**Hand-over after the customer visit: robot vacuum and mop**

The customer supplies floor-care machines to a large appliance manufacturer, which sells them under its own name and reopens the price every year. They need a robot vacuum and mop with lidar, and its charging dock: 60,000 sets a year. The aim is €95 a set ex works, falling 3 % a year.

**Use.** Homes with hard floors and short-pile carpet, hair, crumbs and wet patches.
- It passes and turns between chair legs 370 mm apart, and runs under beds with 110 mm of room.
- It crosses 18 mm door sills.
- It cleans 100 m² at full suction on one charge, and recharges within 5 hours.
- Suction is 4,000 Pa.
- It holds at least 250 ml each of water and dust, and carries 0.4 kg of the two together. The owner empties both in one go, with one hand.
- Robot and dock weigh at most 4 kg empty.
- It notices furniture before pushing with more than 5 N, and notices when its top jams under something.
- Owners clear hair from the brushes without tools.
- The top must stay free of scratches from years of wiping.

**Must fit**
- The customer's stock battery: 14.4 V, 5,200 mAh, 38 × 38 × 135 mm, 390 g, three contacts at one end, in a block that stands 2.5 mm proud of one side.
- Their 19 V adapter, with a 5.5 × 2.1 mm plug. Draw at most 60 W.
- Their emptying station. It meets the robot's rear at an opening 46 mm wide and about 22 mm high, centred 37 mm above the floor, and at two contact plates 100 mm apart, 65 mm above the floor.

IEC 60335-2-2 applies.

**Our side.** We have a toolroom, moulding and assembly halls. Regular suppliers do casting, circuit boards, extrusion, forging, machining, motors, rubber, sheet metal, springs, stamping, textiles and tube work.

# The design

**1. What the brief loads the robot with**

I size the drive for 4 kg plus 0.4 kg of water and dirt: 4.4 × 9.81 = 43 N. Carpet pile or a wet cloth may resist with a fifth of that, about 9 N. Full suction means 4,000 Pa on the lids and seals of the dust path. The roller may have to carry the robot on a sill: about 3.7 kg loaded and without its dock, or 36 N.

**2. A round body that turns in its own width**

A square-fronted body would allow a longer brush. At 330 mm wide, though, its corners sweep 2 × √(165² + 165²) = 467 mm, and the gap is 370 mm. So the body is round, 330 mm across, with two driven wheels 9 mm behind its centre and a caster in front. It sweeps 2 × (165.3 + 9) = 349 mm; only the soft side brush, arms and tufts, reaches further.

**3. Height: pack in front, container behind**

The pack lies across the front half, in a bay whose roof ends 57 mm above the floor. Stacking the 47.5 mm high container on it would reach 104.5 mm before any deck or turret, too much for a 110 mm bed. The container therefore slides into the rear. The deck ends at 80.5 mm and the turret at 98 mm.

The scanner stands above the deck because a scanner behind a front window would see only forward. Its motor sits beside it and drives by a round belt, which leaves the axis hollow for power and data. The ratio is 27.5/4 = 6.9, so 2,100 rpm gives about 305 rpm.

**4. One container for dust and water**

Separate boxes would need two latches and two movements. The station's opening is at the rear centre, so dust sits in the middle and water on both sides and in a sump below. The dust room is about 122 × 78 × 32 mm = 300 ml. Body, top and sump are smoked ABS, welded by ultrasound. Suction presses the filter lid onto its gasket with up to about 40 N (4,000 Pa × 0.01 m²).

The mop plate clips under the container and comes out with it. Spinning pads would need motors and a lift, which the price doesn't allow. A 5 mm cloth, with 4.2 to 4.5 mm of room under the plate's tapes and ribs, presses on the floor by itself. The owner unclips the plate for carpet.

**5. Wheels that reach down at sills**

Each gearbox is also the swing arm, 56 mm long. It drops 27°, or 25.5 mm, so a wheel still finds the floor when the belly hangs on a sill. A spring of about 16 N on a 30 mm lever gives 16 × 30/56 = 8.6 N at the tyre. That is less than the wheel's share of the weight, so the robot rests on its stops and brush and cloth keep their height. The price is that small bumps aren't sprung.

Brushless drives would run longer, but brushed motors with moulded gears serve the price. The train is 60:1: 5,000 rpm becomes 83 rpm, or 0.3 m/s on a 70 mm wheel. Acetal always meshes with nylon. At the 0.6 N m peak the last pair carries 0.6/0.0192 = 31 N, about 30 MPa at the tooth root.

**6. A nose that climbs**

The belly is 11 mm up. A 27.5° cone rises from it to about 20.6 mm at the nose, and the bumper begins at 24 mm, so an 18 mm sill meets the cone. With an estimated 10 N on the nose and friction of 0.3, the push is 10 × tan 44° = 9.7 N. The caster's steeper cone, 43°, then takes over and needs about 17 N. The wheels have 2 × 0.6/0.035 = 34 N at peak, limited by grip. Each tyre has two staggered rows of 20 lugs, because a smooth one would need a friction of 1.8 at the sill's edge.

**7. Brush and air path**

The 38 × 165 mm roller hangs in a frame on a 50 mm arm. It floats 4.6 mm up and 0.8 mm down, so it follows carpet. A silicone bellows joins the moving frame to the container. The guard unclips by hand and the roller tilts out. Its core is an extruded ABS tube with T-slots, so blades and bristles are bought as strip and cut to length.

A screw would hold the side brush, but clearing its hair would then need a tool. Instead, four beads in its soft hub snap into notches in the corners of the square shaft. At an estimated 4 N each, on 45° slopes with friction of 0.3, they let go at 4 × 4 × tan 62° = 30 N, a pull by hand. The stalled motor drags a tuft's tip with only 0.12/0.072 = 1.7 N.

**8. Touch**

The bumper moves 4 mm and trips an optical switch after 1 mm. Its two springs give 0.215 N/mm each and are compressed by 10 mm at full travel: 2 × 0.215 × 10 = 4.3 N. The turret guard floats on four springs over two switches, with 1.2 mm of travel. Its four posts each hide a narrow strip of the scanner's view.

**9. Torque needed and given**

| Axis | Needed | Rated | Carried by |
|---|---|---|---|
| Wheel, each | 9/2 × 0.035 = 0.16 N m | 0.2, peak 0.6 | 688 bearing, arm |
| Main brush | 0.04 N m, estimated | 0.06 at 1,200 rpm | MR128 bearing, sintered bush |
| Side brush | 0.02 N m, estimated | 0.03 at 160 rpm | bushed gearmotor |
| Scanner | 0.003 N m, estimated | 0.005 | 6803 bearing |
| Fan | set by the bought blower | 40 W, 4,000 Pa | its own bearings |

**10. Charging and wiring**

Five hours need more than 5.2/5 = 1.04 A, and the 60 W limit sets the ceiling. I choose 1.4 A; the dock then draws 19 × 1.5 = 28.5 W. Two bronze springs press on pads under the nose, live only while the dock senses the robot.

The main board has a keyed socket for each loom, and a 10 A fuse and plug for the battery's 8.4 A peak. Everything in the upper shell shares one plug, on a loom long enough to connect with the shell held 150 mm up. Looms have slack at the arms and brush frame. Two short hoses join pump, drip manifold and sump.

**11. Making 60,000 a year**

- **Shells, frames, housings:** injection-moulded ABS, mostly 2 mm walls with 0.6 to 1.5° of draft. Slides form grilles and side windows.
- **Gears, wheel gear-case lids, brush gearbox case, latch, caster:** moulded acetal and nylon. Both wheel drives share gears, lid and hub.
- **Sensor windows:** moulded dark polycarbonate.
- **Tyres and side brush:** TPE moulded over the hubs, TPU over the nylon tufts.
- **Bellows, plugs, port flap:** moulded silicone and EPDM.
- **Gaskets, inlet flap, cloth:** die-cut.
- **Contacts:** stamped and nickel-plated. **Caster stem:** cold-headed. **Springs:** coiled.
- **Top:** 3 mm toughened glass, bought cut and printed. Painted ABS would be lighter than its 382 g but would scratch, and even a hard coat is softer than glass. The turret cap, ring and keys have to be ABS, so their top faces get a clear UV-cured hard coat before assembly. It adds a step to the cost, and none of our regular suppliers does coating, so a coater must be found.
- **Also bought:** motors, blower, ranging unit, pump, filters, bearings, sensors, screws.

**12. Assembly and service**

1. Build drives, brush unit, scanner, container and dock separately.
2. Fit sensors, pads, side-brush motor, brush unit, bellows and drives into the chassis.
3. Add wheel housings, springs, blower, duct and main board.
4. Slide in the container, plug in and screw down the upper shell, bond the glass.
5. Fit bumper and strip, battery and cover, caster, side brush and mop.

The battery cover has two screws. The caster and the side brush pull out by hand.

**13. Check against the brief**

- 370 mm gap: met, the body is 330 mm wide and sweeps 349 mm; the side brush's tufts brush the legs.
- 110 mm bed: met, 98 mm.
- 18 mm sill: to be tested. The nose rides up it, but wheel grip at the edge is uncertain, and the brush guard and mop plate, only 5 and 6 mm above the floor, may catch. Before release both need ramped front edges, and the grip must be worked out.
- 100 m²: 75 Wh at 72 W lasts 62 min; at 0.3 m/s and 162 mm of brush that is 180 m², perhaps 120 m² after overlap. To be tested.
- 5 hours: about 4.3 estimated, to be tested.
- 60 W: met, 28.5 W.
- 4,000 Pa: the blower's rating, with nothing left for losses in filter and ducts; to be tested at the floor. The customer must say where it is measured; if at the floor, a stronger blower is needed.
- Hair, crumbs and wet patches: pick-up is to be tested. Nothing ahead of the filter traps water; if the filter gets wet, a trap must be added.
- Dust 250 ml: met, about 300 ml. Water: about 300 ml estimated, to be measured.
- 0.4 kg carried: met, with it each wheel needs 0.16 N m of the rated 0.2.
- Emptying in one go, with one hand: missed in part. One hand draws out dust and water together, but the lid and the water plugs need the other. Before release, the lid must be made to open under the carrying hand and let out the water too; whether it keeps water out of the dust and off the filters in the lid is to be tested.
- 4 kg: met, 3.45 kg estimated with the dock.
- 5 N: in a slow push the springs give 4.3 N; guide friction and side hits are to be tested. At 0.3 m/s the loaded robot brings ½ × 3.7 × 0.3² = 0.17 J and the springs take only 0.014 J, so it must slow down near furniture; the speed is to be worked out.
- Jammed top: to be tested.
- Hair without tools: met for the main brush. The side brush snaps off at an estimated 30 N; that pull, and whether it holds on carpet, are to be tested.
- Scratches: to be tested by wiping, on the glass and on the hard-coated turret cap, ring and keys, which scratch more easily. The bumper's top is bare ABS and needs the same coat.
- Battery: met, the bay is 39 × 38.5 × 137 mm, with a window for the block. Adapter: met, 5.5 × 2.1 mm jack. Station: met, the opening is 46 × 21.6 mm, centred 37.2 mm up; the plates are 101 mm apart, 65 mm up.
- IEC 60335-2-2: to be tested.
- €95, falling 3 % a year: not costed; all parts must be priced before release. Brushed motors, moulded gears, the passive cloth and shared drive parts serve it.

The changes required above aren't in the model yet: it still has the lid and water plugs that need a second hand, a brush guard and mop plate without ramped front edges, and a bumper without the hard coat.

design.py (build123d, millimetres) builds the pieces and their assembly, and ends with product, the parts list, where each made piece names the folder of its shop programs. Its other words: bodies: what moves as one, the first standing still; joins: how the copies of a body hold; joints: a tree, each at 0 in the pose drawn; stops: copies that meet at the end of a range; couples: gears, screws, belts and cables; followers: pushed along until they touch; rolls: how it runs on the floor; springs: their two ends; cables: drawn only; order: each copy with the way it comes from, and how far; show: about six seconds of the product at work; along: threaded on before the wire is fixed; bends: pressed aside as the other moves; limbs: a latch, tab or flap that bends as part of its piece; yearly: how many are made in a year; spec: the ratings, loads, sizes and flows of such a product; drives: what moves each axis; tools: tool points with their payload. Part 1 of 4:

FILE: design.py
"""Robot vacuum and mop with a lidar turret, standing nose first on its charging dock. x forward, y to its left, z up."""
from functools import cache
from math import acos, asin, atan2, cos, degrees, dist, hypot, pi, radians, sin, sqrt, tan

from build123d import *


# ---------------------------------------------------------------- sizes
WALL, DRAFT, RIB_DRAFT, PLAY, TIGHT, LEAD_IN, GRIP = 2.0, 1.0, 0.6, 0.25, 0.04, 0.3, 2.2
PILOT, CLEAR, BOSS = 2.3, 3.2, 6.0  # for thread-forming screws ST2.9
SMALL_PILOT, SMALL_CLEAR, SMALL_BOSS = 1.7, 2.5, 4.8  # for ST2.2
SIDES = (1, -1)  # left, right

# Body
HEIGHT, BELLY, SKIRT, SHOULDER, LEDGE, CROWN = 98, 11, 24, 76.7, 76.5, 80.5
GLASS_T, DECK_T, FLOOR_T = 3, 2.5, 3
DECK, CEILING, FLOOR = CROWN - GLASS_T, CROWN - GLASS_T - DECK_T, BELLY + FLOOR_T
SHELL_R, BUMPER_R, LEAN = 164, 165, 1.5
GLASS_R, RING_R, FLANGE_R = 134.5, 137.2, 140.5
BELLY_R, CHINE_R, RIM_R, NOSE_R, NOSE_TOP, RIM_END = 135, 160, 161.3, 153.5, 46, 38
WING_R, WING_X = 159.4, -14  # the rim steps in behind the bumper's wings, so that they can yield sideways
SHELL_END, BUMPER_END = ((-15.2, 164), (-6, 137)), ((-9.2, 165), (1, 140.5))  # the slanted gap between the two
STEP_R, STEP_Z, STEP_EDGE, LIP_R, LIP_Z = 156, 69.5, 146, 159.9, 34.5
GROOVES, GROOVE_TOP, GROOVE_PITCH, GROOVE_H, GROOVE_DEPTH, GROOVE_X = 8, 65.7, 4.25, 2.3, 1.1, (-107.8, -24.8)
VENT_X, VENT_SLANT = (-99.6, -64.6), 1.13  # ends of the top slot; they move forward so much for each mm down
RESET = (-36.4, 59)
WINDOW_ANGLE, WINDOW_W, WINDOW_H, WINDOW_Z, PANE_BACK = -79.5, 17.5, 32.5, 51.5, 160.6
REAR_WINDOW_W, REAR_WINDOW_TOP = 48, 75
STRIP_ANGLE, STRIP_TOP, STRIP_FLANGE_R = 72.3, 33.6, 157.6
STRIP_SCREWS, STRIP_SCREW_R = (-48, -12, 12, 48), 160.4
BUMP, TRIP, TONGUE_Y, TONGUE_W, PEG_X, FLAG_Y, FLAG_X = 4, 1, 82, 12, 123, 48, 132  # the flags cut their beams after TRIP
BUMPER_SPRING_Y, BUMPER_SPRING_Z, BUMPER_SPRING_X, BUMPER_SPRING_D = 16, 38, (131, 159), 6
TOWERS, TOWER_TOP = [(x, s * y) for x, y in ((111, 67), (-24, 151), (-76, 128)) for s in SIDES], 66
RIB_TOP, FLOOR_RIBS = 26, [(0, 1.6, -38, 42), (1, 57.5, 7, 8.6), (1, 57.5, -17.6, -16), (30, 31.6, -103, 35), (31, 57.5, -61.6, -60),
                           *((x0, x1, s * y0, s * y1) for x0, x1, y0, y1 in ((100.5, 145.3, 42.4, 44), (61, 62.6, 69.5, 103), (-72, -47, 127.2, 128.8), (-76.8, -75.2, 114, 124)) for s in SIDES)]
KEY_X, KEY_L, KEY_W, KEY_PITCH, KEY_STUD_Y, KEY_TIP, KEY_LAMP = 95.5, 40, 19, 21, 27, 71.1, (-1.2, -1)
KEYS = [(KEY_X + s * KEY_PITCH / 2, 0) for s in SIDES]

# Turret and lidar
LIDAR_X, CAP_W, CAP_R, CAP_Z, INSERT_W, INSERT_T, TURRET_HOLE = 15.5, 71, 24, 94, 58.5, 1.2, 74.5
CAGE_R, CAGE_TOP, POST_W, HOOD_R, HOOD_TOP, EYE_Y, EYE_Z, EYE_D = 33.5, 90, 3.8, 28.8, 93, 16.5, 85.5, 9
EARS = [(sx * 33.6, sy * 33.6) for sx in SIDES for sy in SIDES]
GUARD_TRAVEL, LIDAR_Z, LIDAR_MOTOR_Y, BELT_Z, BELT_D, DRUM_R, PULLEY_R = 1.2, 62, -46, 70.1, 2, 26.5, 3
PULLEY_D, PULLEY_L, PULLEY_GROOVE, LIDAR_SHAFT_D = 9, 5, (1.4, 2.8), 2
TOOTH_R, FORK_R = (20, 21.2), (17.6, 23.6)  # the ring of teeth, and the optical fork that straddles it
TURRET_SWITCHES, TURRET_SWITCH_H = [(s * 34.6, 0) for s in SIDES], 6  # under the guard's skirt
INTERFACE_Z, LIDAR_BOARD_SCREWS, MODULE_SCREWS = 58.6, [(0, 18.5), (0, -18.5)], [(15, 14), (15, -14)]

# Wheel modules
AXLE_X, WHEEL_R, TRACK, TYRE_W, LUGS, DROP = -9, 35, 230, 18, 20, 27
WHEEL_TRAIN = ((0.5, 12, 45), (0.6, 12, 48), (0.8, 12, 48))  # module, pinion, wheel: 60 to 1
GEAR_X = [-sum(m * (a + b) / 2 for m, a, b in WHEEL_TRAIN[:k]) for k in range(4)]
ARM = -GEAR_X[3]
PIVOT_X, PIVOT_Z, CASE_Y, CASE_H, CASE_NOSE, CASE_TAIL = AXLE_X + ARM, WHEEL_R, 125, 12.5, 15.5, 23.5
CASE_SCREWS = [(x, s * y) for x, y in ((-6, 13), (-41, 18)) for s in SIDES]
SLEEVE_D, STUB_D, HORN, HORN_PEG, SPRING_Y, SPRING_D, ANCHOR_X = 28, 8, (7.5, 30), (4.4, 16), 132.5, 7.5, -20
WELL_X, WELL_Y, WELL_R, HOUSING_ROOF = (-46, 64.5), (104, 142), 2, PIVOT_Z + CASE_TAIL
HOUSING_SCREWS, EAR_T, DROP_SWITCH, WALL_SENSOR = ((-54, 123), (73, 123)), 3, (33.7, 140.2), (29, 149)

# Caster, brushes, fan, battery and sensors
CASTER_X, CASTER_WELL_R, CASTER_ROOF, TRAIL, CASTER_R, CASTER_W, FORK_TOP = 122.5, 21, 33, 7, 11, 14, 30
STEM_D, STEM_HEAD_D, STEM_HEAD_H, STEM_Z, STEM_L, STEM_GROOVE = 5, 8, 1.5, 23.5, 21.5, (18.7, 19.5, 4)
ROLLER_X, ROLLER_R, ROLLER_Y, CORE_D, CHAMBER_R, FRAME_Y, FRAME_Z = -29, 19, (-80.5, 84.5), 22, 20.5, (-83, 90.5), 7
FRAME_ARM, FLOAT, SINK, HOOK_Y, SQUARE = 50, 5.5, 1, 36, 6
FRAME_ANGLE = degrees(asin((PIVOT_Z - ROLLER_R) / FRAME_ARM))
FRAME_PIVOT_X = ROLLER_X + FRAME_ARM * cos(radians(FRAME_ANGLE))
BRUSH_TRAIN = ((0.6, 12, 50), (0.7, 20, 32))  # 6.67 to 1, greased
BRUSH_GEAR_X = [sum(m * (a + b) / 2 for m, a, b in BRUSH_TRAIN[k:]) for k in range(3)]
BRUSH_CASE_H, BRUSH_EARS, BRUSH_SCREWS = 11, ((25.2, 49), (24.5, 100)), [(34, 14.5), (34, -14.5)]
BRUSH_CASE_R = ROLLER_R - FRAME_Z + WALL  # it ends flush with the guard's underside
ROLLER_BEARING, ROLLER_BEARING_Z, IDLE_PIN, IDLE_BUSH = (12, 8, 3.5), -1.1, (3, 12), (6, 6)  # MR128; steel pin; sintered bush
CORE_BORE, SHIELD_D, SHIELD_T, PLUG_L, SLOT_R, SLOT_W, NECK_W, GUARD_TAB = 13.4, 23, 1.5, 9.5, (8, 9.8), 4.4, 2.4, (20, 9)
THROAT_W, THROAT_H, THROAT_Z, SPOUT_X, BELLOWS_T, FOLD = 36, 11, 33.5, -53, 0.5, 7
SIDE_BRUSH, SIDE_BRUSH_ANGLE, SIDE_SEAT, ARM_END, TUFT_END = (94, -101), -59, 23, (35, 7), (72, 1.6)
SIDE_EARS = [(SIDE_BRUSH[0] + s * 14.5, SIDE_BRUSH[1] + s * 14.5) for s in SIDES]
FAN, FAN_R, FAN_Z, FAN_TOP, FAN_OUTLET = (24.5, 55), 31, 33, 53, (-4, 14, 75, 94)
FAN_FEET, DUCT_SCREWS, DUCT_Z, DUCT_TOP, FOAM_T = [(12, 21), (49, 28.5)], [(47, 55), (37.5, 35.5)], 55, 70, 3
BATTERY_X, BATTERY_L, BATTERY_W, COVER_Z, COVER_SCREWS = 79, 135, 38, 13.5, [(52.5, -45), (105.5, 45)]
BAY_TOP, TERMINAL_X = COVER_Z + WALL + BATTERY_W + 0.5, 91
CLIFFS, CLIFF_Z, SPEAKER = [(x, s * y, s * turn) for x, y, turn in ((130.5, 58, 24), (14, 150.8, 90)) for s in SIDES], 28, (88, 100)
PAD_X, PAD_Y, PAD_Z, PAD_T = 138.5, 31.5, 18.5, 0.3
PAD_SIZE = (16, 10, 10, 2, 4.2, WALL + 0.05)  # length, width, tab width, corner radius, legs, grip
BOARD_Z, BOARD_T, BOARD_SCREWS = 60, 1.6, [(x, s * y) for x, y in ((82, 56), (116, 15)) for s in SIDES]
BOARD_X, BOARD_Y, BOARD_CORNER = (57, 102, 140), (90, 58), 1.5
SOCKETS = {  # JST PH, side entry: ways, where the mouth stands, which way it faces
    "left wheel": (10, (71.5, BOARD_Y[0]), 90), "right wheel": (10, (82, -BOARD_Y[0]), -90), "top": (8, (BOARD_X[0], -78.5), 180),
    "fan": (6, (BOARD_X[0], 46), 180), "container": (6, (BOARD_X[0], -58.5), 180),
    "left cliff": (4, (BOARD_X[2], 33), 0), "right cliff": (4, (BOARD_X[2], -33), 0),
    "main brush": (2, (BOARD_X[0], -44.5), 180), "side brush": (2, (121, -BOARD_Y[1]), -90), "speaker": (2, (121, BOARD_Y[1]), 90), "charge": (3, (BOARD_X[2], -19), 0)}
BATTERY_SOCKET, VH_PITCH, VH_DEPTH, VH_HOLE = (92.5, BOARD_Y[0]), 3.96, 13.4, 1.7  # JST VH, three ways
VH_PINS = [(BATTERY_SOCKET[0] + k * VH_PITCH, BATTERY_SOCKET[1] - VH_DEPTH) for k in (1, 0, -1)]
FLAG_SENSORS, INSERT_D = [(FLAG_X - TRIP, s * FLAG_Y) for s in SIDES], 4
RECEIVERS = [(137, s * 6.5) for s in SIDES]  # under the board; through the front window each sees the opposite side, and both the middle

# Container and mop
BIN_FRONT, BIN_Y, BIN_SEAM, BIN_TOP, BIN_CORNER = -64, 112.2, 55.5, 71.5, 4
PORT_W, PORT_Z, PORT_X, CHIN_Y, CHIN_Z = 46, (26.4, 48), -151, 29.5, 18.6
LATCH_W, LATCH_Z, LATCH_X, LATCH_TRAVEL, LATCH_R = 24.4, (52, 57, 69.4), -156.2, 2.6, 3
LATCH_SPRINGS, LATCH_WING, OVERTRAVEL, BIN_STOP_Y = [(-155.8, s * 17) for s in SIDES], 20.5, 0.5, 105
REAR_PAD_ANGLE, REAR_PAD_Z, REAR_PAD_R, REAR_PAD_SIZE = 18, 65, 163.3, (19.5, 4.5, 14, 1.5, 4.4, 2.55)
DUST_Y, DUST_R, LID_Y, LID_R, LID_TOP, HINGE, HINGE_D = 61, 148.5, 60.7, 149.1, 70, (-67.7, 68.3), 3.2
TANK_Y, OPENING_R, GASKET_Z, GASKET_T, GASKET_W, DIRECTOR = DUST_Y + WALL, 150, BIN_SEAM + 1.2, 1.5, 3.2, (0.6, 0.5)
HINGE_FLAT, LID_OFF, CATCH_X, CATCH_Y, CATCH_W, CATCH_Z = 0.6, 135, -150.3, 31, 10, 66.5
FILTER, FILTER_SQUEEZE, LID_FLOOR, OUTLET_Y, OUTLET_Z = (-135, -85, -48, 48), 0.4, GASKET_Z + GASKET_T + 0.1, (14, 57), 61.8
DUCT_MOUTH, DUCT_GASKET_T = BIN_FRONT + 2.3, 4
SUMP_X, SUMP_Y, SUMP_DIVIDE, GROMMET_X, PUMP, PORT_REACH, PLUG = -128, 88, -92, -99, (-79, -74), 15, (-74, 47)
FILLERS = [(-108, s * 89) for s in SIDES]  # one over each tank, which lets its air out
DRIPS, MAGNETS, GROMMET = [(-79, y) for y in (-42, -14, 14, 42)], [(-87.3, s * 28) for s in SIDES], 6.4
STRUT_X, STRUT_Y, LID_BEAD_Z = -76, (-55, -18, 18, 55), GASKET_Z + GASKET_T * 2 / 3
INTAKE_Z = SKIRT - GROMMET / 2
MOP_Z, MOP_T, MOP_R, MOP_FRONT, MOP_Y, MOP_WALL_R, MOP_TOP, MOP_WALL_END = 6, 2.2, 165, -68, 138, 162, 23, -88
POCKET_Y, CLIP_Y, CLIP_Z, CLIP_ROOT = (37.5, 68.5), (44.5, 54), (10.7, 22), -130
CLIP_SWING, CLOTH_T, TAPE_T, SOLE_T, SOLE_RIBS = 2.8, 5, 1.8, 1.5, range(-152, -79, 8)
TAPES, TAPE_SIZE, HEM_X, HEM_SIZE = [(-104, 80), (-104, -80), (-132, 0)], (25, 40), -72.4, (6, 236)

# Dock
DOCK_X, DOCK_Y, DOCK_R, DOCK_Z, DOCK_WALL, FOOT_X, FOOT_TOP = (166.5, 216.3), (61.6, 62.4), 14, (2.5, 95), 2.6, 132.6, 7
PANE_X, PANE_Z, PANE_T, LAMP, JACK = 192, (17.5, 92.6), 1.4, (197, -16), (199, 18.5)
DOCK_POSTS, DOCK_BOARD_Z, CONTACT_W, CONTACT_T, CONTACT_SCREW_X = [(188, s * 21) for s in SIDES], 68, 8, 0.6, 180
FOOT_PEGS, BOARD_PEGS, CONTACT_PEG_X, CONTACT_LEAD_X, JACK_LEAD = [(150, s * 50) for s in SIDES], [(200, 30), (180, -10)], 185, 188.5, (200, -32)
CREST_Z, CONTACT_FREE, CONTACT_SLOT = PAD_Z - PAD_T - CONTACT_T / 2, 4, (135.2, 154)  # free, the crest stands 2.3 higher; it presses with 1.5 N
CONTACT_TIP_X, RAMP_RUN, RAMP_ANGLE = 135.8, 3, 30  # the lead-in, on which the robot's nose presses the contact down
CONTACT_PATH = [(190, 10.2), (174, 10.2), (174, 3), (146, 3), (141, CREST_Z), (CONTACT_TIP_X + RAMP_RUN, CREST_Z),
                (CONTACT_TIP_X, CREST_Z - RAMP_RUN * tan(radians(RAMP_ANGLE))), (CONTACT_TIP_X, 4)]  # middle of the strip
BEAM_Z, BEAM_Y, DIVIDER_X = DOCK_BOARD_Z - 10, 3, (170.6, 196)  # the inner beams' lamps stand each side of the divider's end

ADD, CUT, COMMON, ASIDE = Mode.ADD, Mode.SUBTRACT, Mode.INTERSECT, Mode.PRIVATE
ALONG_X, ALONG_Y = Plane.YZ, Plane.XZ  # sketches in (y, z), offset x; and in (x, z), offset -y
SEAM_AFT = Plane.XY.rotated((0, 0, 180))


# ---------------------------------------------------------------- sketches and features
def polar(r, angle, about=(0, 0)):
    return about[0] + r * cos(radians(angle)), about[1] + r * sin(radians(angle))


def outline(points, r=0, corners=None):
    """A polygon with all corners rounded, or those of the numbers given."""
    with BuildSketch() as s:
        twice_area = sum(a[0] * b[1] - a[1] * b[0] for a, b in zip(points, [*points[1:], points[0]]))
        Polygon(*(points if twice_area > 0 else points[::-1]), align=None)
        if r:
            fillet([s.vertices().sort_by_distance(points[k])[0] for k in corners] if corners else s.vertices(), r)
    return s.sketch


def rect(x0, x1, y0, y1, r=0):
    return outline([(x0, y0), (x1, y0), (x1, y1), (x0, y1)], r)


def centred(w, h, at=(0, 0), r=0):
    return rect(at[0] - w / 2, at[0] + w / 2, at[1] - h / 2, at[1] + h / 2, r)


def discs(d, *places):
    with BuildSketch() as s:
        with Locations(*(places or [(0, 0)])):
            Circle(d / 2)
    return s.sketch


def obround(length, width, at=(0, 0), angle=0):
    with BuildSketch() as s:
        with Locations(at):
            SlotOverall(length, width, rotation=angle)
    return s.sketch


def hull(a, ra, b, rb):
    """Two circles and the tangents between them."""
    way, lean = degrees(atan2(b[1] - a[1], b[0] - a[0])), degrees(acos((ra - rb) / dist(a, b)))
    p, q, r, s = polar(ra, way + lean, a), polar(ra, way - lean, a), polar(rb, way - lean, b), polar(rb, way + lean, b)
    with BuildSketch() as sketch:
        with BuildLine():
            ThreePointArc(p, polar(-ra, way, a), q)
            Line(q, r)
            ThreePointArc(r, polar(rb, way, b), s)
            Line(s, p)
        make_face()
    return sketch.sketch


def sector(angle):
    """The wedge that lies within angle of +x."""
    return outline([(0, 0), *(polar(400, angle * k / 2) for k in range(-2, 3))])


def teeth(module, count, pinion):
    """Involute gear, 20 degrees. A pinion is shifted +0.3 and has a tooth toward -x; a wheel -0.3, with a gap toward +x."""
    shift, pitch_r, involute = 0.3 if pinion else -0.3, module * count / 2, lambda a: tan(a) - a
    base, root, tip = pitch_r * cos(radians(20)), pitch_r + module * (shift - 1.25), pitch_r + module * (shift + 0.95)
    thick = module * (pi / 2 + 2 * shift * tan(radians(20)) - 0.09)  # 0.18 module of backlash in each pair
    half = lambda r: degrees(thick / (2 * pitch_r) + involute(radians(20)) - involute(acos(min(base / r, 1))))
    flank, first, pitch = (root, (root + 1.3 * tip) / 2.3, tip), 180 if pinion else 180 / count, 360 / count
    edges = []
    for middle in (first + k * pitch for k in range(count)):
        up, down = [polar(r, middle - half(r)) for r in flank], [polar(r, middle + half(r)) for r in flank[::-1]]
        edges += [Edge.make_three_point_arc(*up), Edge.make_line(up[2], down[0]), Edge.make_three_point_arc(*down), Edge.make_line(down[2], polar(root, middle + pitch - half(root)))]
    return Face(Wire(edges))


def feature(solids, mode):
    if mode != ASIDE:
        add(solids, mode=mode)
    return solids[0] if len(solids) == 1 else Part(solids)


def pad(profile, start, end, draft=0, mode=ADD, on=Plane.XY):
    """Extrudes a profile along its plane's normal; the walls lean in by draft from start to end (out, if negative)."""
    base, way, solids = on.offset(start), on.z_dir * (1 if end > start else -1), []
    for face in profile.faces():
        solid = Solid.extrude(base * face, way * abs(end - start))
        if draft:
            solid = solid.draft([f for f in solid.faces() if abs(f.normal_at().dot(way)) < 0.5], Plane(base.origin, z_dir=way), draft)
        solids.append(solid)
    return feature(solids, mode)


def turned(section, *places, mode=ADD, on=Plane.XY):
    """Revolves a section of (radius, height) about the plane's normal, at each place."""
    solid = Solid.revolve(Plane.XZ * (outline(section) if isinstance(section, list) else section).faces()[0], 360, Axis.Z)
    return feature([on.location * Pos(*at) * solid for at in places or [(0, 0)]], mode)


def bore(d, mouth, end, *places, draft=0, on=Plane.XY):
    """Holes, d across at the mouth, with a lead-in."""
    lead, less = LEAD_IN if end > mouth else -LEAD_IN, abs(end - mouth) * tan(radians(draft))
    turned([(0, mouth), (d / 2 + LEAD_IN, mouth), (d / 2, mouth + lead), (d / 2 - less, end), (0, end)], *places, mode=CUT, on=on)


def pilot(d, mouth, end, *places):
    """Drafted holes for thread-forming screws."""
    bore(d + 0.1, mouth, end, *places, draft=RIB_DRAFT)


def bearing_seat(d, mouth, end, *places):
    """Drafted at the mouth and straight at the bottom, with play for the retaining adhesive."""
    way, r = 1 if end > mouth else -1, (d + TIGHT) / 2
    turned([(0, mouth), (r + LEAD_IN, mouth), (r + 0.03, mouth + way * LEAD_IN), (r, end - way * GRIP), (r, end), (0, end)], *places, mode=CUT)


def spigot(d, root, tip, *places, draft=0, on=Plane.XY):
    """Pegs, d across at the tip, with a lead-in."""
    lead, grow = LEAD_IN if tip > root else -LEAD_IN, abs(tip - root) * tan(radians(draft))
    turned([(0, root), (d / 2 + grow, root), (d / 2, tip - lead), (d / 2 - LEAD_IN, tip), (0, tip)], *places, on=on)


def boss(d, root, tip, *places, on=Plane.XY):
    """Drafted bosses, d across at the tip."""
    pad(discs(d, *places), tip, root, -RIB_DRAFT, on=on)


def rib(profile, root, tip, on=Plane.XY):
    """Drafted ribs and walls; the profile is their top."""
    pad(profile, tip, root, -RIB_DRAFT, on=on)


def flat_bore(d):
    """The outline of a motor shaft with its flat."""
    return discs(d) & rect(-d, d, -d, 0.3 * d)


def leaning(r, z):
    """Radius at height z of a side wall that is r at the skirt."""
    return r - (z - SKIRT) * tan(radians(LEAN))


def radial(angle):
    """A sketch plane in (across, z) that faces outward at this angle from +x."""
    return ALONG_X.rotated((0, 0, angle))


def grown(sketch, by):
    """The outline moved outward, with sharp corners."""
    return Face(sketch.face().outer_wire().offset_2d(by, kind=Kind.INTERSECTION))


def mirrored(points):
    """A half outline and its mirror image across y = 0."""
    return [*points, *((x, -y) for x, y in points[::-1])]


def sided(shape, side):
    return shape if side > 0 else shape.mirror(Plane.XZ)


def under_belly(lift=0):
    """All that lies below the underside: a flat belly and a cone that rises to the skirt."""
    return turned([(0, -20), (260, -20), (260, SKIRT + lift), (CHINE_R, SKIRT + lift), (BELLY_R, BELLY + lift), (0, BELLY + lift)], mode=ASIDE)


def tongue_pockets():
    return [pad(rect(PEG_X - 8.5, 150, s * TONGUE_Y - TONGUE_W / 2 - PLAY, s * TONGUE_Y + TONGUE_W / 2 + PLAY), SKIRT + WALL + PLAY, 5, -RIB_DRAFT, ASIDE) for s in SIDES]


def bulkhead_windows(reach=BIN_FRONT - 1):
    """For the bellows and the container's socket."""
    return [pad(w, BIN_FRONT + 3.6, reach, -DRAFT, ASIDE, ALONG_X) for w in (centred(THROAT_W + 6.1, THROAT_H + 6.1, (0, THROAT_Z), 4.2), centred(14, 7, PLUG))]


def wheel_wells():
    return [pad(rect(*WELL_X, s * WELL_Y[0], s * WELL_Y[1], WELL_R), PIVOT_Z + 1, BELLY - 1, RIB_DRAFT, ASIDE) for s in SIDES]


def battery_window():
    """Takes the battery's connector, and the terminal block that keys the pack."""
    return pad(centred(12, 9, (TERMINAL_X, BATTERY_L / 2 + 1), 2), BAY_TOP - 10, BAY_TOP + FLOOR_T + 1, -RIB_DRAFT, ASIDE)


def make_chassis():
    cliffs = [Pos(x, y) * Rot(0, 0, turn) for x, y, turn in CLIFFS]
    pads = [(PAD_X, s * PAD_Y) for s in SIDES]
    with BuildPart() as chassis:
        # Floor, the rim inside the shell's skirt, and the wall behind the bumper
        for r, end in ((RIM_R, WING_X), (WING_R, RIM_END)):
            pad(discs(2 * r) & rect(-200, end, -200, 200), SKIRT, BELLY, -DRAFT)
        pad(discs(2 * NOSE_R), SKIRT, BELLY, -DRAFT)
        turned([(0, FLOOR), (BELLY_R - 0.5, FLOOR), (CHINE_R + 4, SKIRT + FLOOR_T + 2.3), (0, SKIRT + FLOOR_T + 2.3)], mode=CUT)
        for r, start, end in ((RIM_R, -200, WING_X), (WING_R, WING_X - 3, RIM_END)):
            rib((discs(2 * r - 0.16) - discs(2 * r - 4.4)) & rect(start, end - 0.08, -200, 200), SKIRT - 2, CLIFF_Z)
        rib((discs(2 * NOSE_R - 0.4) - discs(2 * NOSE_R - 4.8)) & sector(63), BELLY + 6, NOSE_TOP)
        for (x, y), width, sill in ((SIDE_BRUSH, 22, SIDE_SEAT), *(((PEG_X, s * TONGUE_Y), 14, SKIRT + 2 * WALL + PLAY) for s in SIDES)):
            pad(Rot(0, 0, degrees(atan2(y, x))) * centred(8, width, (NOSE_R - 1, 0)), sill, NOSE_TOP + 1, -DRAFT, CUT)
        # Wheel wells, battery bay, caster well
        for s in SIDES:
            rib(rect(WELL_X[0] - WALL, WELL_X[1] + WALL, s * (WELL_Y[0] - WALL), s * (WELL_Y[1] + WALL), WELL_R + WALL), BELLY, PIVOT_Z)
        rib(centred(BATTERY_W + 6, BATTERY_L + 7, (BATTERY_X, 0), 5.5), BELLY, BAY_TOP + FLOOR_T)
        rib(discs(2 * CASTER_WELL_R + 2 * WALL, (CASTER_X, 0)), BELLY, CASTER_ROOF + WALL)
        # Container bay: bulkhead, side walls, rails
        rib(outline(mirrored([(BIN_FRONT + 2.6, BIN_Y + 2.3), (-108, BIN_Y + 2.3), (-108, BIN_Y + 0.7), (BIN_FRONT + 1, BIN_Y + 0.7)])[:4]
                    + [(BIN_FRONT + 1, -BIN_Y - 0.7), (-108, -BIN_Y - 0.7), (-108, -BIN_Y - 2.3), (BIN_FRONT + 2.6, -BIN_Y - 2.3)]), BELLY, DUCT_TOP)
        for s in SIDES:
            rib(rect(-126, BIN_FRONT + 2, s * (SUMP_Y + 0.4), s * (SUMP_Y + 2.2)), BELLY, SKIRT)
            rib(rect(-108, BIN_FRONT + 2, s * 104, s * 105.8), BELLY, SKIRT)
        # Raised seats for side brush, speaker, cliff sensors, bumper tongues and battery cover
        add(turned([(0, BELLY), (35, BELLY), (16.5, SIDE_SEAT), (0, SIDE_SEAT)], SIDE_BRUSH, mode=ASIDE) & pad(discs(2 * NOSE_R - 1), 0, SKIRT, 0, ASIDE))
        rib(discs(32, SPEAKER), BELLY, SIDE_SEAT)
        for place in cliffs:
            rib(place * centred(12.6, 24, r=2), BELLY, CLIFF_Z)
        for s in SIDES:
            rib(centred(24, 4, (CLIFFS[2][0], s * (WELL_Y[1] + 3))), BELLY, CLIFF_Z)
            rib(centred(34, TONGUE_W + 4.5, (PEG_X + 6.5, s * TONGUE_Y)) & discs(2 * NOSE_R - 2), BELLY, SKIRT + 2 * WALL + PLAY)
        for x, y in COVER_SCREWS:
            rib(hull((x, y), 6.5, (BATTERY_X, y), 6.5), BELLY, COVER_Z + 2 * WALL)
        # Bosses, towers and cradles
        boss(9.6, BELLY, TOWER_TOP + 1, *TOWERS)
        boss(BOSS, BELLY, PIVOT_Z, *[(x, s * y) for x, y in HOUSING_SCREWS for s in SIDES])
        boss(BOSS, BELLY, SIDE_SEAT + 4, *SIDE_EARS)
        boss(BOSS, BELLY, FAN_Z, *FAN_FEET)
        boss(BOSS, BELLY, COVER_Z + 11, *COVER_SCREWS)
        boss(INSERT_D + 3.4, BAY_TOP + 1, BOARD_Z, *BOARD_SCREWS[:2])
        boss(INSERT_D + 3.4, CASTER_ROOF + 1, BOARD_Z, *BOARD_SCREWS[2:])
        rib(centred(1.6, 40, (KEY_X - 4, 0)), BAY_TOP + 1, BOARD_Z)
        for k in range(6):  # the blower's seat, open all round for its motor's cooling air
            rib(Pos(*FAN) * Rot(0, 0, 60 * k - 73) * ((discs(44) - discs(40.8)) & sector(14)), BELLY, FAN_Z - 2)
        rib(rect(RESET[0] - 4.5, TOWERS[3][0] - 3, -150.6, -149), BELLY, RESET[1] + 4.5)
        for s in SIDES:
            y, x = s * BUMPER_SPRING_Y, BUMPER_SPRING_X[0]
            rib(rect(x - 1.7, x + 5, y - 4.9, y + 4.9) - rect(x - 0.1, x + 6, y - 3.3, y + 3.3), BELLY, BUMPER_SPRING_Z + 4)
        for x0, x1, y0, y1 in FLOOR_RIBS:
            rib(rect(x0, x1, y0, y1), BELLY, RIB_TOP)
        for at in pads:
            rib(centred(17, 22.4, at), BELLY, PAD_Z + WALL)
        add(under_belly(), mode=CUT)
        # The charging pads lie sunk in the cone, which slides over thresholds and presses the dock's contacts down
        for at in pads:
            pad(centred(13, 18, at, 2), PAD_Z, BELLY - 1, -DRAFT, CUT)
            pad(centred(14.6, 11.2, at, 0.5), PAD_Z + WALL, SKIRT + 2, -DRAFT, CUT)
            pad(centred(PAD_SIZE[1] + 0.2, PAD_SIZE[2] + 0.4, at), PAD_Z, PAD_Z + WALL, 0, CUT)
        # Openings for wheels, brush frame and container
        add(wheel_wells(), mode=CUT)
        pad(outline([(-58, -99), (14, -99), (14, -80), (-1, -80), (-1, 93), (-10, 93), (-10, 101), (-44, 101), (-44, 93), (-58, 93)], 2), BELLY - 1, BELLY + 6, -RIB_DRAFT, CUT)
        pad(outline(mirrored([(BIN_FRONT + 0.3, SUMP_Y + PLAY), (-124, SUMP_Y + PLAY), (-106, BIN_Y + 0.1), (-200, BIN_Y + 0.1)])), BELLY - 1, SKIRT + 8, -RIB_DRAFT, CUT)
        pad(rect(-200, BIN_FRONT, -BIN_Y - 0.15, BIN_Y + 0.15), SKIRT, SKIRT + 8, -RIB_DRAFT, CUT)
        for s in SIDES:  # the container is pushed home against these
            rib(rect(BIN_FRONT + 0.05, BIN_FRONT + 2, s * BIN_STOP_Y - 2, s * BIN_STOP_Y + 2), SKIRT - 3, SKIRT + 4)
        add(bulkhead_windows(), mode=CUT)
        pad(rect(BIN_FRONT - 1, BIN_FRONT + 5, OUTLET_Y[0] - 2.4, OUTLET_Y[1] + 2.4), DUCT_Z, DUCT_TOP + 1, -RIB_DRAFT, CUT)
        # Pockets from below
        pad(centred(BATTERY_W + 1, BATTERY_L + 2, (BATTERY_X, 0), 3), BAY_TOP, BELLY - 1, -RIB_DRAFT, CUT)
        add(battery_window(), mode=CUT)
        for s in SIDES:  # shoulders behind the connector, and ribs that keep the pack against its leaves
            rib(rect(TERMINAL_X + s * 3.8, TERMINAL_X + s * 7.5, BATTERY_L / 2 + 3.6, BATTERY_L / 2 + 5.4), FLOOR - 1, BAY_TOP - 1)
            pad(rect(BATTERY_X + s * 6 - 0.6, BATTERY_X + s * 6 + 0.6, -BATTERY_L / 2 - 2.2, -BATTERY_L / 2 - 0.45), COVER_Z + 12, BAY_TOP + 1, -RIB_DRAFT)
        for x, y in COVER_SCREWS:
            pad(hull((x, y), 4.5, (BATTERY_X, y), 4.5), COVER_Z + WALL, BELLY - 1, -DRAFT, CUT)
        pad(discs(2 * CASTER_WELL_R, (CASTER_X, 0)), CASTER_ROOF, BELLY - 1, -RIB_DRAFT, CUT)
        turned([(0, BELLY - 1), (33, BELLY - 1), (15.5, SIDE_SEAT - WALL), (0, SIDE_SEAT - WALL)], SIDE_BRUSH, mode=CUT)
        pad(discs(28, SPEAKER), SIDE_SEAT - WALL, BELLY - 1, -DRAFT, CUT)
        add(tongue_pockets(), mode=CUT)
        for place in cliffs:
            pad(place * centred(9, 20.4), CLIFF_Z - WALL, BELLY - 1, -DRAFT, CUT)
            pad(place * centred(8.2, 18.2), CLIFF_Z - WALL, CLIFF_Z, 0, CUT)
        pad(discs(6.4, *TOWERS), TOWER_TOP - WALL, BELLY - 1, -RIB_DRAFT, CUT)
        # Caster bearing, saddles, slots and holes
        turned([(0, FORK_TOP), (4.4, FORK_TOP), (4.6, CASTER_ROOF + 1), (4.4, STEM_Z + STEM_GROOVE[0] - 0.2), (0, STEM_Z + STEM_GROOVE[0] - 0.2)], (CASTER_X, 0))
        bore(STEM_D + 0.2, FORK_TOP, BOARD_Z - 10, (CASTER_X, 0))
        bore(STEM_D + 0.2, STEM_Z + STEM_GROOVE[0] - 0.2, CASTER_ROOF, (CASTER_X, 0))  # its chamfer closes the snap ring as the caster is pulled out
        for s in SIDES:
            pad(discs(SLEEVE_D + 0.4, (PIVOT_X, PIVOT_Z)) + discs(6.4, (FRAME_PIVOT_X, PIVOT_Z)), -s * 100, -s * 110, 0, CUT, ALONG_Y)
            pad(discs(STUB_D + 0.4, (PIVOT_X, PIVOT_Z)), -s * 140, -s * 146, 0, CUT, ALONG_Y)
            pad(obround(4.4 + BUMP - 0.4, 4.4, (PEG_X - BUMP / 2, s * TONGUE_Y)), SKIRT + WALL, SKIRT + 6, 0, CUT)
            pad(centred(20, BUMPER_SPRING_D + 0.6, (NOSE_R, s * BUMPER_SPRING_Y)), CASTER_ROOF + WALL, NOSE_TOP + 1, -DRAFT, CUT)
        pad(discs(10.4, SIDE_BRUSH), SIDE_SEAT - WALL, SIDE_SEAT, 0, CUT)
        pad(discs(2.5, SPEAKER, *[polar(7, 60 * k, SPEAKER) for k in range(6)]), SIDE_SEAT - WALL, SIDE_SEAT, 0, CUT)
        bore(BOSS + 0.3, TOWER_TOP + 1, TOWER_TOP, *TOWERS)
        bore(CLEAR, TOWER_TOP - WALL, TOWER_TOP, *TOWERS)
        pilot(PILOT, PIVOT_Z, BELLY + 9, *[(x, s * y) for x, y in HOUSING_SCREWS for s in SIDES])
        bore(PILOT, SIDE_SEAT + 4, BELLY - 1, *SIDE_EARS)
        pilot(PILOT, FAN_Z, FLOOR, *FAN_FEET)
        bore(PILOT, COVER_Z + WALL, COVER_Z + 11, *COVER_SCREWS)
        bore(INSERT_D - TIGHT, BOARD_Z, BAY_TOP + 1, *BOARD_SCREWS)  # blind, so that no screw reaches the cells
        pad(discs(INSERT_D - 0.4, *BOARD_SCREWS[2:]), BAY_TOP + 1, CASTER_ROOF + 4, RIB_DRAFT, CUT)
    return chassis.part


def make_battery_cover():
    with BuildPart() as cover:
        pad(centred(BATTERY_W + 1, BATTERY_L + 2, r=3), 0, WALL)
        for x, y in COVER_SCREWS:
            pad(hull((x - BATTERY_X, y), 4.2, (0, y), 4.2), 0, WALL)
        rib(centred(BATTERY_W + 1, BATTERY_L + 2, r=3) - centred(BATTERY_W - 2, BATTERY_L - 1, r=1.5) - centred(60, 9, (0, 45)) - centred(60, 9, (0, -45)), 0, -2.4)
        bore(CLEAR, 0, WALL, *[(x - BATTERY_X, y) for x, y in COVER_SCREWS])
    return cover.part


# ---------------------------------------------------------------- upper shell, glass, keys
def behind(end, shift=0):
    """The plan behind a slanted end."""
    (x0, y0), (x1, y1) = end
    return outline(mirrored([(-200, y0 + 10), (x0 + shift - 10 * (x1 - x0) / (y0 - y1), y0 + 10), (x1 + shift + 7 * (x1 - x0) / (y0 - y1), y1 - 7)]))


@cache
def shell_skin(wall=0, start=SKIRT):
    """The shell's outside, or with wall the room inside: the rear half with its raised ring, and the step under the bumper."""
    top, side, deck = CROWN - wall, leaning(SHELL_R, SHOULDER) - wall, CEILING if wall else DECK
    foot, sill = leaning(SHELL_R, start) - wall, LEDGE - wall - 1
    with BuildSketch() as plan:
        add(discs(2 * foot + 0.3) & behind(SHELL_END, -wall))
        if not wall:
            fillet(plan.vertices().filter_by(lambda v: abs(v.Y) > 150), 2.5)
    with BuildPart() as rear:
        turned(outline([(0, start), (foot, start), (side, SHOULDER - 0.85 * wall), (RING_R + wall, top - 0.15 * wall), (RING_R - 0.2 + wall, sill), (0, sill)], 0 if wall else 0.8, (2, 3)))
        pad(plan.sketch, start, CROWN + 1, LEAN, COMMON)
    step = [(0, start), (STEP_R - wall + (STEP_Z - start) / 50, start), (STEP_R - wall - 0.1, 74.6 - wall), (STEP_EDGE, LEDGE - wall), (133.2 - wall, LEDGE - wall), (133 - wall, deck), (0, deck)]
    lip = [(0, start), (LIP_R - wall + (LIP_Z - start) / 50, start), (LIP_R - wall - 0.8, 73.85 - wall), (STEP_EDGE, LEDGE - wall), (0, LEDGE - wall)]
    with BuildPart() as skin:
        turned(lip)
        pad(rect(-30, 4 - wall, -200, 200), start, CROWN, LEAN, COMMON)
        turned(step)
        add(rear.part)
    return skin.part


def make_upper_shell():
    posts = [(LIDAR_X + x, y) for x, y in EARS]
    rows = [GROOVE_TOP - k * GROOVE_PITCH for k in range(GROOVES)]
    with BuildPart() as grooves:
        for z in rows:
            r, h = leaning(SHELL_R, z), GROOVE_H / 2
            turned([(r - GROOVE_DEPTH, z - h + 0.15), (r + 1, z - h - 0.15), (r + 1, z + h + 0.15), (r - GROOVE_DEPTH, z + h - 0.15)])
        pad(rect(*GROOVE_X, -200, 200), SKIRT, SHOULDER, 0, COMMON)
    with BuildPart() as vents:
        for z in rows:
            r, h = leaning(SHELL_R, z), GROOVE_H / 2
            turned([(r - 4, z - h + 0.55), (r, z - h + 0.15), (r, z + h - 0.15), (r - 4, z + h - 0.55)])
        pad(outline([(x + VENT_SLANT * (GROOVE_TOP - z), z) for x, z in ((VENT_X[0], 70), (VENT_X[1], 70), (VENT_X[1], 30), (VENT_X[0], 30))]), -200, 200, 0, COMMON, ALONG_Y)
    with BuildPart() as shell:
        add(shell_skin())
        add(shell_skin(WALL, SKIRT - 1), mode=CUT)
        pad(rect(4.5, 200, -200, 200) & discs(2 * STEP_R + 6), STEP_Z, 0, -RIB_DRAFT, CUT)
        pad(rect(SHELL_END[0][0] + 0.9, 20, -200, 200) & discs(2 * LIP_R + 2), 0, LIP_Z, 0, CUT)
        pad(rect(-20, 20, -200, 200) & discs(2 * RIM_R + 0.4), LIP_Z, 0, -RIB_DRAFT, CUT)
        # Openings for container, rear window, turret and keys; grilles and reset hole
        pad(outline(mirrored([(0, BIN_Y + 0.9), (BIN_TOP + 0.4, BIN_Y + 0.1)]), BIN_CORNER + 0.3).rotate(Axis.Z, 90), -90, -200, 0, CUT, ALONG_X)
        pad(rect(-REAR_WINDOW_W / 2, REAR_WINDOW_W / 2, BIN_TOP - 3, REAR_WINDOW_TOP, 1), -158.5, -200, 0, CUT, ALONG_X)
        pad(centred(TURRET_HOLE, TURRET_HOLE, (LIDAR_X, 0), CAP_R + 1.7) + obround(KEY_L + 0.6, KEY_W + 0.6, (KEY_X, 0)), CEILING, DECK, 0, CUT)
        add([grooves.part, vents.part], mode=CUT)
        pad(discs(2.6, RESET), 154, 170, 0, CUT, ALONG_Y)
        # Bosses, the latch's catch and the studs of the keys
        boss(BOSS, DECK, TOWER_TOP, *TOWERS)
        boss(BOSS, CEILING + 1, LIDAR_Z + WALL, *posts)
        bore(PILOT, TOWER_TOP, CEILING, *TOWERS)
        bore(PILOT, LIDAR_Z + WALL, CEILING - 2, *posts)
        rib(rect(LATCH_X - OVERTRAVEL - 1.7, LATCH_X - OVERTRAVEL, -9, 9), LEDGE, BIN_TOP + 0.4)
        rib(centred(1.4, 24, (ROLLER_X, FAN[1])), CEILING + 1, DUCT_TOP + 1.5)  # backs the duct, which stops the brush frame
        spigot(2.4, CEILING + 1, CEILING - 2.6, *[(x, KEY_STUD_Y) for x, _ in KEYS])
    return shell.part


def make_glass():
    with BuildPart() as glass:
        pad(discs(2 * GLASS_R), 0, GLASS_T)
        chamfer(glass.edges().group_by(Axis.Z)[-1], 0.6)
        pad(centred(TURRET_HOLE, TURRET_HOLE, (LIDAR_X, 0), CAP_R + 1.7) + obround(KEY_L + 1, KEY_W + 1, (KEY_X, 0)), 0, GLASS_T, 0, CUT)
    return glass.part


def make_button_island():
    """Hangs on two leaf arms: either end presses its switch."""
    top, middle, studs = CROWN - 0.3, (KEY_X, 0), [(x, KEY_STUD_Y) for x, _ in KEYS]
    with BuildPart() as island:
        pad(obround(KEY_L, KEY_W, middle), CEILING - 1.2, top, DRAFT)
        pad(obround(KEY_L - 2, KEY_W - 2, middle), top, top - 0.7, 60, CUT)
        pad(obround(KEY_L - 3.4, KEY_W - 3.4, middle), CEILING - 1.2, top - 2.4, DRAFT, CUT)
        for x, y in studs:
            pad(hull((x, y), 3.2, (x, KEY_W / 2 + 0.4), 1.8), CEILING - 1.2, CEILING)
        boss(2.6, top - 2, KEY_TIP, *KEYS)
        pad(discs(2.4, *studs) + discs(1.2, (KEY_X + KEY_LAMP[0], KEY_LAMP[1])), CEILING - 2, top, 0, CUT)
    return island.part


def make_rear_window():
    with BuildPart() as window:
        pad(rect(-REAR_WINDOW_W / 2 + 0.05, REAR_WINDOW_W / 2 - 0.05, BIN_TOP - 3, REAR_WINDOW_TOP, 1), -158.8, -170, 0, ADD, ALONG_X)
        turned([(leaning(SHELL_R, z) - d, z) for d, z in ((1.8, BIN_TOP + 0.4), (0, BIN_TOP + 0.4), (0, SHOULDER), (1.8, SHOULDER))], mode=COMMON)
    return window.part


# ---------------------------------------------------------------- bumper
@cache
def bumper_skin(wall=0, start=SKIRT):
    side = leaning(BUMPER_R, SHOULDER) - wall
    with BuildPart() as skin:
        section = [(0, start), (leaning(BUMPER_R, start) - wall, start), (side, SHOULDER - 0.87 * wall), (FLANGE_R - 3, CROWN + 0.25 - wall), (0, CROWN + 0.25 - wall)]
        turned(outline(section, 0 if wall else 0.8, (2,)), on=SEAM_AFT)
        if not wall:
            pad(discs(2 * FLANGE_R), SHOULDER, CROWN + 1, -DRAFT, CUT)
            pad(discs(2 * FLANGE_R), start, SHOULDER, 0, CUT)
            pad(behind(BUMPER_END), SKIRT, CROWN + 1, -RIB_DRAFT, CUT)
            if start < SKIRT:
                pad(behind(BUMPER_END), start, SKIRT, 0, CUT)
    return skin.part

def window_hole(angle):
    shape, skin = obround(WINDOW_H, WINDOW_W, (0, WINDOW_Z), 90), leaning(BUMPER_R, WINDOW_Z)
    return pad(shape, skin, BUMPER_R - 5, 13, ASIDE, radial(angle)).fuse(pad(shape, skin, BUMPER_R + 1, -13, ASIDE, radial(angle))).clean()


def strip_notch(grow=0):
    """Where the strip takes the wall's place."""
    with BuildPart() as notch:
        pad(sector(STRIP_ANGLE + grow / 3) & discs(400), SKIRT - 4, STRIP_TOP + grow, 4)
        fillet([e for e in notch.edges().group_by(Axis.Z)[-1] if e.geom_type == GeomType.LINE], 1.5)
    return notch.part


def make_bumper():
    screws = [polar(STRIP_SCREW_R, a) for a in STRIP_SCREWS]
    notch = strip_notch(0.2)
    with BuildPart() as inside:
        for s in SIDES:
            pad(centred(1.3, 3.5, (s * FLAG_Y, BOARD_Z + 6.5)), FLAG_X, BUMPER_R, -RIB_DRAFT, ADD, ALONG_X)
            boss(7, BUMPER_R, BUMPER_SPRING_X[1], (s * BUMPER_SPRING_Y, BUMPER_SPRING_Z), on=ALONG_X)
            spigot(4, BUMPER_SPRING_X[1], BUMPER_SPRING_X[1] - 3, (s * BUMPER_SPRING_Y, BUMPER_SPRING_Z), on=ALONG_X)
        for angle in (-80, -45, 0, 45, 80):
            pad(Rot(0, 0, angle) * rect(FLANGE_R + 0.5, FLANGE_R + 12, -0.8, 0.8), LEDGE + 0.05, CROWN)
        for angle in STRIP_SCREWS:
            rib(Rot(0, 0, angle) * (discs(SMALL_BOSS, (STRIP_SCREW_R, 0)) + rect(STRIP_SCREW_R, BUMPER_R, -1, 1)), STRIP_TOP + 3, STRIP_TOP + 0.2)
        add(bumper_skin(1), mode=COMMON)
    with BuildPart() as bumper:
        add(bumper_skin())
        add(bumper_skin(WALL, SKIRT - 1), mode=CUT)
        add([notch, window_hole(WINDOW_ANGLE), window_hole(0)], mode=CUT)
        add(inside.part)
        boss(SMALL_BOSS - 0.2, STRIP_TOP + 1, SKIRT + WALL, *screws)
        bore(SMALL_PILOT, SKIRT + WALL, STRIP_TOP, *screws)
    return bumper.part


def make_bumper_strip():
    top, notch = SKIRT + WALL, strip_notch()
    screws = [polar(STRIP_SCREW_R, a) for a in STRIP_SCREWS]
    with BuildPart() as strip:
        turned([(BUMPER_R - 1.9, SKIRT), (BUMPER_R - 1.1, SKIRT), (BUMPER_R + 0.1, top - 0.5), (BUMPER_R + 0.3, STRIP_TOP), (BUMPER_R - 1.6, STRIP_TOP), (BUMPER_R - 1.9, top)], on=SEAM_AFT)
        add(notch, mode=COMMON)
        # The flange takes a knock straight to the chassis's nose; the tongues and pegs guide the bumper
        pad((discs(2 * BUMPER_R - 3) - discs(2 * STRIP_FLANGE_R)) & sector(58), SKIRT, top)
        for s in SIDES:
            pad(rect(PEG_X - 3.5, 150, s * TONGUE_Y - TONGUE_W / 2, s * TONGUE_Y + TONGUE_W / 2, 1) & discs(2 * BUMPER_R - 4), SKIRT, top)
        spigot(4, top, top + 3, *[(PEG_X, s * TONGUE_Y) for s in SIDES])
        pad(discs(SMALL_CLEAR, *screws), SKIRT, top, 0, CUT)
    return strip.part


def make_sensor_window():
    """Faces +x; its flange is bonded to the inside of the bumper."""
    back, face = PANE_BACK, PANE_BACK + 2.5
    with BuildPart() as window:
        pad(obround(WINDOW_H + 1.5, WINDOW_W + 3, (0, WINDOW_Z), 90), back, face + 1, 0, ADD, ALONG_X)
        turned([(0, SKIRT), (BUMPER_R - WALL, SKIRT), (leaning(BUMPER_R, SHOULDER) - WALL, SHOULDER), (0, SHOULDER)], mode=COMMON, on=SEAM_AFT)
        pad(obround(WINDOW_H - 1.3, WINDOW_W - 1.3, (0, WINDOW_Z), 90), back, face, 0, ADD, ALONG_X)
        pad(obround(24, 10, (0, WINDOW_Z + 1.5), 90), face, face - 0.25, 0, CUT, ALONG_X)
    return window.part


# ---------------------------------------------------------------- turret and lidar, about the lidar's axis
def make_turret_guard():
    """Floats on four springs round the lidar, over two switches. Hit from the front it rocks on its front ears onto the rear switch; pressed down it works either."""
    ear_z, sill = CEILING - WALL, CROWN + 0.3
    with BuildPart() as cap:
        pad(centred(CAP_W, CAP_W, r=CAP_R), CAP_Z, HEIGHT)
        fillet(cap.edges().group_by(Axis.Z)[-1], 2.2)
        chamfer(cap.edges().group_by(Axis.Z)[0], 1)
        turned([(CAGE_R - 3, CAP_Z - 1), (50, CAP_Z - 1), (50, CAP_Z + 0.7), (CAGE_R - 3, CAP_Z + 0.1)], mode=CUT)
    with BuildPart() as posts:
        post = rect(-4, 4, sill - 1, CAGE_TOP + 1) - rect(POST_W / 2, 9, sill, CAGE_TOP, 1.3) - rect(-9, -POST_W / 2, sill, CAGE_TOP, 1.3)
        for k in range(4):
            pad(post, CAGE_R - 4, CAGE_R + 1, 0, ADD, radial(90 * k))
        pad(discs(2 * CAGE_R), sill - 2, CAP_Z, 0, COMMON)
    with BuildPart() as ears:
        for x, y in EARS:
            pad(hull((x, y), 5, (0.76 * x, 0.76 * y), 5), ear_z, CEILING + 0.5)
        turned([(0, CEILING + 1), (60, CEILING + 1), (60, CEILING - 0.36), (42, CEILING), (0, CEILING)], mode=CUT)
    with BuildPart() as guard:
        pad(centred(CAP_W + 0.3, CAP_W + 0.3, r=CAP_R), ear_z, sill, DRAFT)
        turned([(CAGE_R, sill), (50, sill - 0.6), (50, sill + 1), (CAGE_R, sill + 1)], mode=CUT)
        add(ears.part)
        pad(centred(CAP_W - 3.7, CAP_W - 3.7, r=CAP_R - WALL), ear_z - 1, sill - WALL, DRAFT, CUT)
        pad(discs(2 * CAGE_R), CAGE_TOP, CAP_Z + 0.5)
        add([posts.part, cap.part])
        pad(discs(2 * CAGE_R - 4), sill - 3, CAP_Z + 0.8, DRAFT, CUT)
        pad(centred(INSERT_W + 0.4, INSERT_W + 0.4, r=CAP_R - 6), HEIGHT, HEIGHT - INSERT_T, 0, CUT)
        bore(BOSS + 0.7, CEILING, ear_z, *EARS[:2])
        for at in EARS[2:]:  # the rear ears slide freely: the front posts take the push
            pad(obround(BOSS + 1.5, BOSS + 0.7, at), ear_z, CEILING + 0.5, 0, CUT)
    return guard.part


def make_cap_insert():
    with BuildPart() as insert:
        pad(centred(INSERT_W, INSERT_W, r=CAP_R - 6.2), 0, INSERT_T)
        chamfer(insert.edges().group_by(Axis.Z)[-1], 0.3)
    return insert.part


def make_lidar_base():
    top, motor = LIDAR_Z + WALL, (0, LIDAR_MOTOR_Y)
    with BuildPart() as base:
        pad(hull((0, 0), 31, motor, 13.5) + centred(CAP_W + 4, 16, r=1), LIDAR_Z, top)
        for x, y in EARS:
            pad(hull((x, y), 4.6, (x / 2, y / 2), 7), LIDAR_Z, top)
        turned([(0, LIDAR_Z - 1.5), (14.9, LIDAR_Z - 1.5), (15, LIDAR_Z), (15, top), (14.9, LIDAR_Z + 5), (0, LIDAR_Z + 5)])
        bearing_seat(26, LIDAR_Z + 5, LIDAR_Z)  # 6803
        pad(discs(23.5), LIDAR_Z, LIDAR_Z - 2, 3, CUT)
        # Fifteen teeth for the optical fork; the index tooth is half as wide
        ring = discs(2 * TOOTH_R[1]) - discs(2 * TOOTH_R[0])
        pad(Sketch([(ring & Rot(0, 0, 24 * k) * sector(6 if k else 3)).face() for k in range(15)]), top, top + 3)
        boss(SMALL_BOSS, LIDAR_Z + 1, INTERFACE_Z, *LIDAR_BOARD_SCREWS)
        pilot(SMALL_PILOT, INTERFACE_Z, top, *LIDAR_BOARD_SCREWS)
        bore(CLEAR, top, LIDAR_Z, *EARS)
        bore(6.3, LIDAR_Z, top, motor)
        for x, _ in TURRET_SWITCHES:  # each switch stands between two stops of the guard, over a slot for its leads
            for s in SIDES:
                rib(rect(x - 2, x + 2, s * 3.7, s * 5.3), top, CEILING - WALL - GUARD_TRAVEL)
            pad(centred(2, 4, (x, 0), 0.6), LIDAR_Z, top, 0, CUT)
        pad(discs(2.3, *[(s * 8, LIDAR_MOTOR_Y) for s in SIDES]), LIDAR_Z, top, 0, CUT)
    return base.part


def make_lidar_turntable():
    seat, deck = LIDAR_Z + 5, BELT_Z - 0.1
    with BuildPart() as table:
        turned([(6.5, LIDAR_Z), (8.2, LIDAR_Z), (8.42, LIDAR_Z + LEAD_IN), (8.48, seat - GRIP), (8.48, seat), (9.5, seat), (9.6, seat + 1), (DRUM_R + 2, seat + 1), (DRUM_R + 1.98, BELT_Z - 1.1),
                (DRUM_R + 0.01, BELT_Z - 1.1), (DRUM_R - 0.04, BELT_Z + 3), (DRUM_R - LEAD_IN, BELT_Z + 3.3), (DRUM_R - 1.8, BELT_Z + 3.3), (DRUM_R - 1.9, deck), (6.7, deck)])
        boss(SMALL_BOSS, deck - 1, deck + 4, *MODULE_SCREWS)
        pilot(SMALL_PILOT, deck + 4, seat + 1, *MODULE_SCREWS)
        pad(rect(-FORK_R[1] - 0.2, -FORK_R[0] + 0.2, -2.5, 2.5), seat, deck, 0, CUT)
    return table.part


def hood_eyes(reach=-30):
    return pad(discs(EYE_D, *[(s * EYE_Y, EYE_Z) for s in SIDES]), -10, reach, -DRAFT, ASIDE, ALONG_X)


def make_lidar_hood():
    foot = BELT_Z + 1.1
    with BuildPart() as hood:
        pad(discs(2 * HOOD_R), foot, HOOD_TOP, DRAFT)
        fillet(hood.edges().group_by(Axis.Z)[-1], 1.5)
        turned([(0, foot), (DRUM_R + LEAD_IN, foot), (DRUM_R, foot + LEAD_IN), (DRUM_R, foot + 2.4), (DRUM_R - 0.25, HOOD_TOP - 1.8), (0, HOOD_TOP - 1.8)], mode=CUT)
        add(hood_eyes(), mode=CUT)
    return hood.part


def make_ranging_module():
    """Laser, lens and line sensor on their board, with the turning coil and the optical fork."""
    z = BELT_Z + 3.9
    with BuildPart() as module:
        pad(discs(49), z, z + 1.2)
        pad(rect(-12, 6, -21, 21, 2), z + 1.2, EYE_Z + 4.7)
        pad(discs(EYE_D, *[(s * EYE_Y, EYE_Z) for s in SIDES]), -10, -30, 0, ADD, ALONG_X)
        pad(discs(2 * DRUM_R - 1), z, HOOD_TOP, 0, COMMON)
        pad(discs(16) - discs(6), BELT_Z + 0.6, z)
        pad(rect(-FORK_R[1], -FORK_R[0], -2.2, 2.2), LIDAR_Z + 2.6, z)
        pad(rect(-TOOTH_R[1] - 0.4, -TOOTH_R[0] + 0.5, -3, 3), LIDAR_Z, LIDAR_Z + 5.8, 0, CUT)
        pad(discs(SMALL_CLEAR, *MODULE_SCREWS), z, z + 2, 0, CUT)
    return module.part


def make_lidar_interface():
    """The fixed board of the ranging unit, with the coil that stands in the hollow shaft."""
    z = INTERFACE_Z
    with BuildPart() as board:
        pad(centred(34, 44, r=6), z - 1.2, z)
        pad(discs(11.5) - discs(5), z, BELT_Z)
        pad(centred(7, 14, (11, -6)), z - 5.5, z - 1.2)
        pad(discs(SMALL_CLEAR, *LIDAR_BOARD_SCREWS), z - 2, z, 0, CUT)
    return board.part


def make_lidar_pulley():
    """Pressed on the motor's shaft; the belt lies in its V."""
    r, middle, (root, rim) = PULLEY_D / 2, PULLEY_L / 2, PULLEY_GROOVE
    with BuildPart() as pulley:
        turned([(0, 0), (r, 0), (r, middle - rim / 2), (PULLEY_R, middle - root / 2), (PULLEY_R, middle + root / 2), (r, middle + rim / 2), (r, PULLEY_L), (0, PULLEY_L)])
        bore(LIDAR_SHAFT_D - 2 * TIGHT, PULLEY_L, 0)
    return pulley.part


def make_lidar_belt():
    path = hull((0, 0), DRUM_R + BELT_D / 2, (0, LIDAR_MOTOR_Y), PULLEY_R + BELT_D / 2).face().outer_wire()
    with BuildPart() as belt:
        with BuildSketch(Plane(path @ 0, z_dir=path % 0)):
            Circle(BELT_D / 2)
        sweep(path=path)
    return belt.part


# ---------------------------------------------------------------- wheel modules; the arm's z points outward from its pivot
def arm_outline(less=0):
    return hull((0, 0), CASE_NOSE - less, (-ARM, 0), CASE_TAIL - less)


def make_gear_case(side):
    pins, axle, horn = [(x, 0) for x in GEAR_X[1:3]], (-ARM, 0), (HORN[0], -HORN[1])
    with BuildPart() as case:
        pad(arm_outline(), 0, CASE_H, RIB_DRAFT)
        pad(hull(horn, 3.5, (1, -9), 6), 0, 3, DRAFT)
        spigot(HORN_PEG[0], 3, HORN_PEG[1], horn, draft=RIB_DRAFT)  # takes the spring's hook, and works the drop switch
        pad(arm_outline(WALL), CASE_H, WALL, RIB_DRAFT, CUT)
        boss(SMALL_BOSS - 0.2, 1, CASE_H, *CASE_SCREWS)
        # Motor sleeve, whose end is the inner pivot, and the boss of the 688 bearing
        shoulder = WELL_Y[0] + PLAY - CASE_Y
        turned([(0, 0), (CASE_NOSE - 0.3, 0), (CASE_NOSE - 0.6, shoulder), (SLEEVE_D / 2, shoulder), (SLEEVE_D / 2 - 0.06, shoulder - 2.7), (SLEEVE_D / 2 - LEAD_IN, shoulder - 3), (0, shoulder - 3)])
        boss(5, 0, -WALL - 1.2, *pins)
        pad(discs(24.6), 0, shoulder - 4, -DRAFT, CUT)
        boss(20, 0, -4, axle)
        bearing_seat(16, -4, 1, axle)
        pad(discs(13.5, axle), 1, WALL, 3, CUT)
        pad(discs(6.6) + discs(3.3, (0, 8.5), (0, -8.5)), -0.1, WALL, 0, CUT)
        bore(1.97, WALL, -WALL, *pins)
        pilot(SMALL_PILOT, CASE_H, WALL, *CASE_SCREWS)
    return sided(case.part, side)
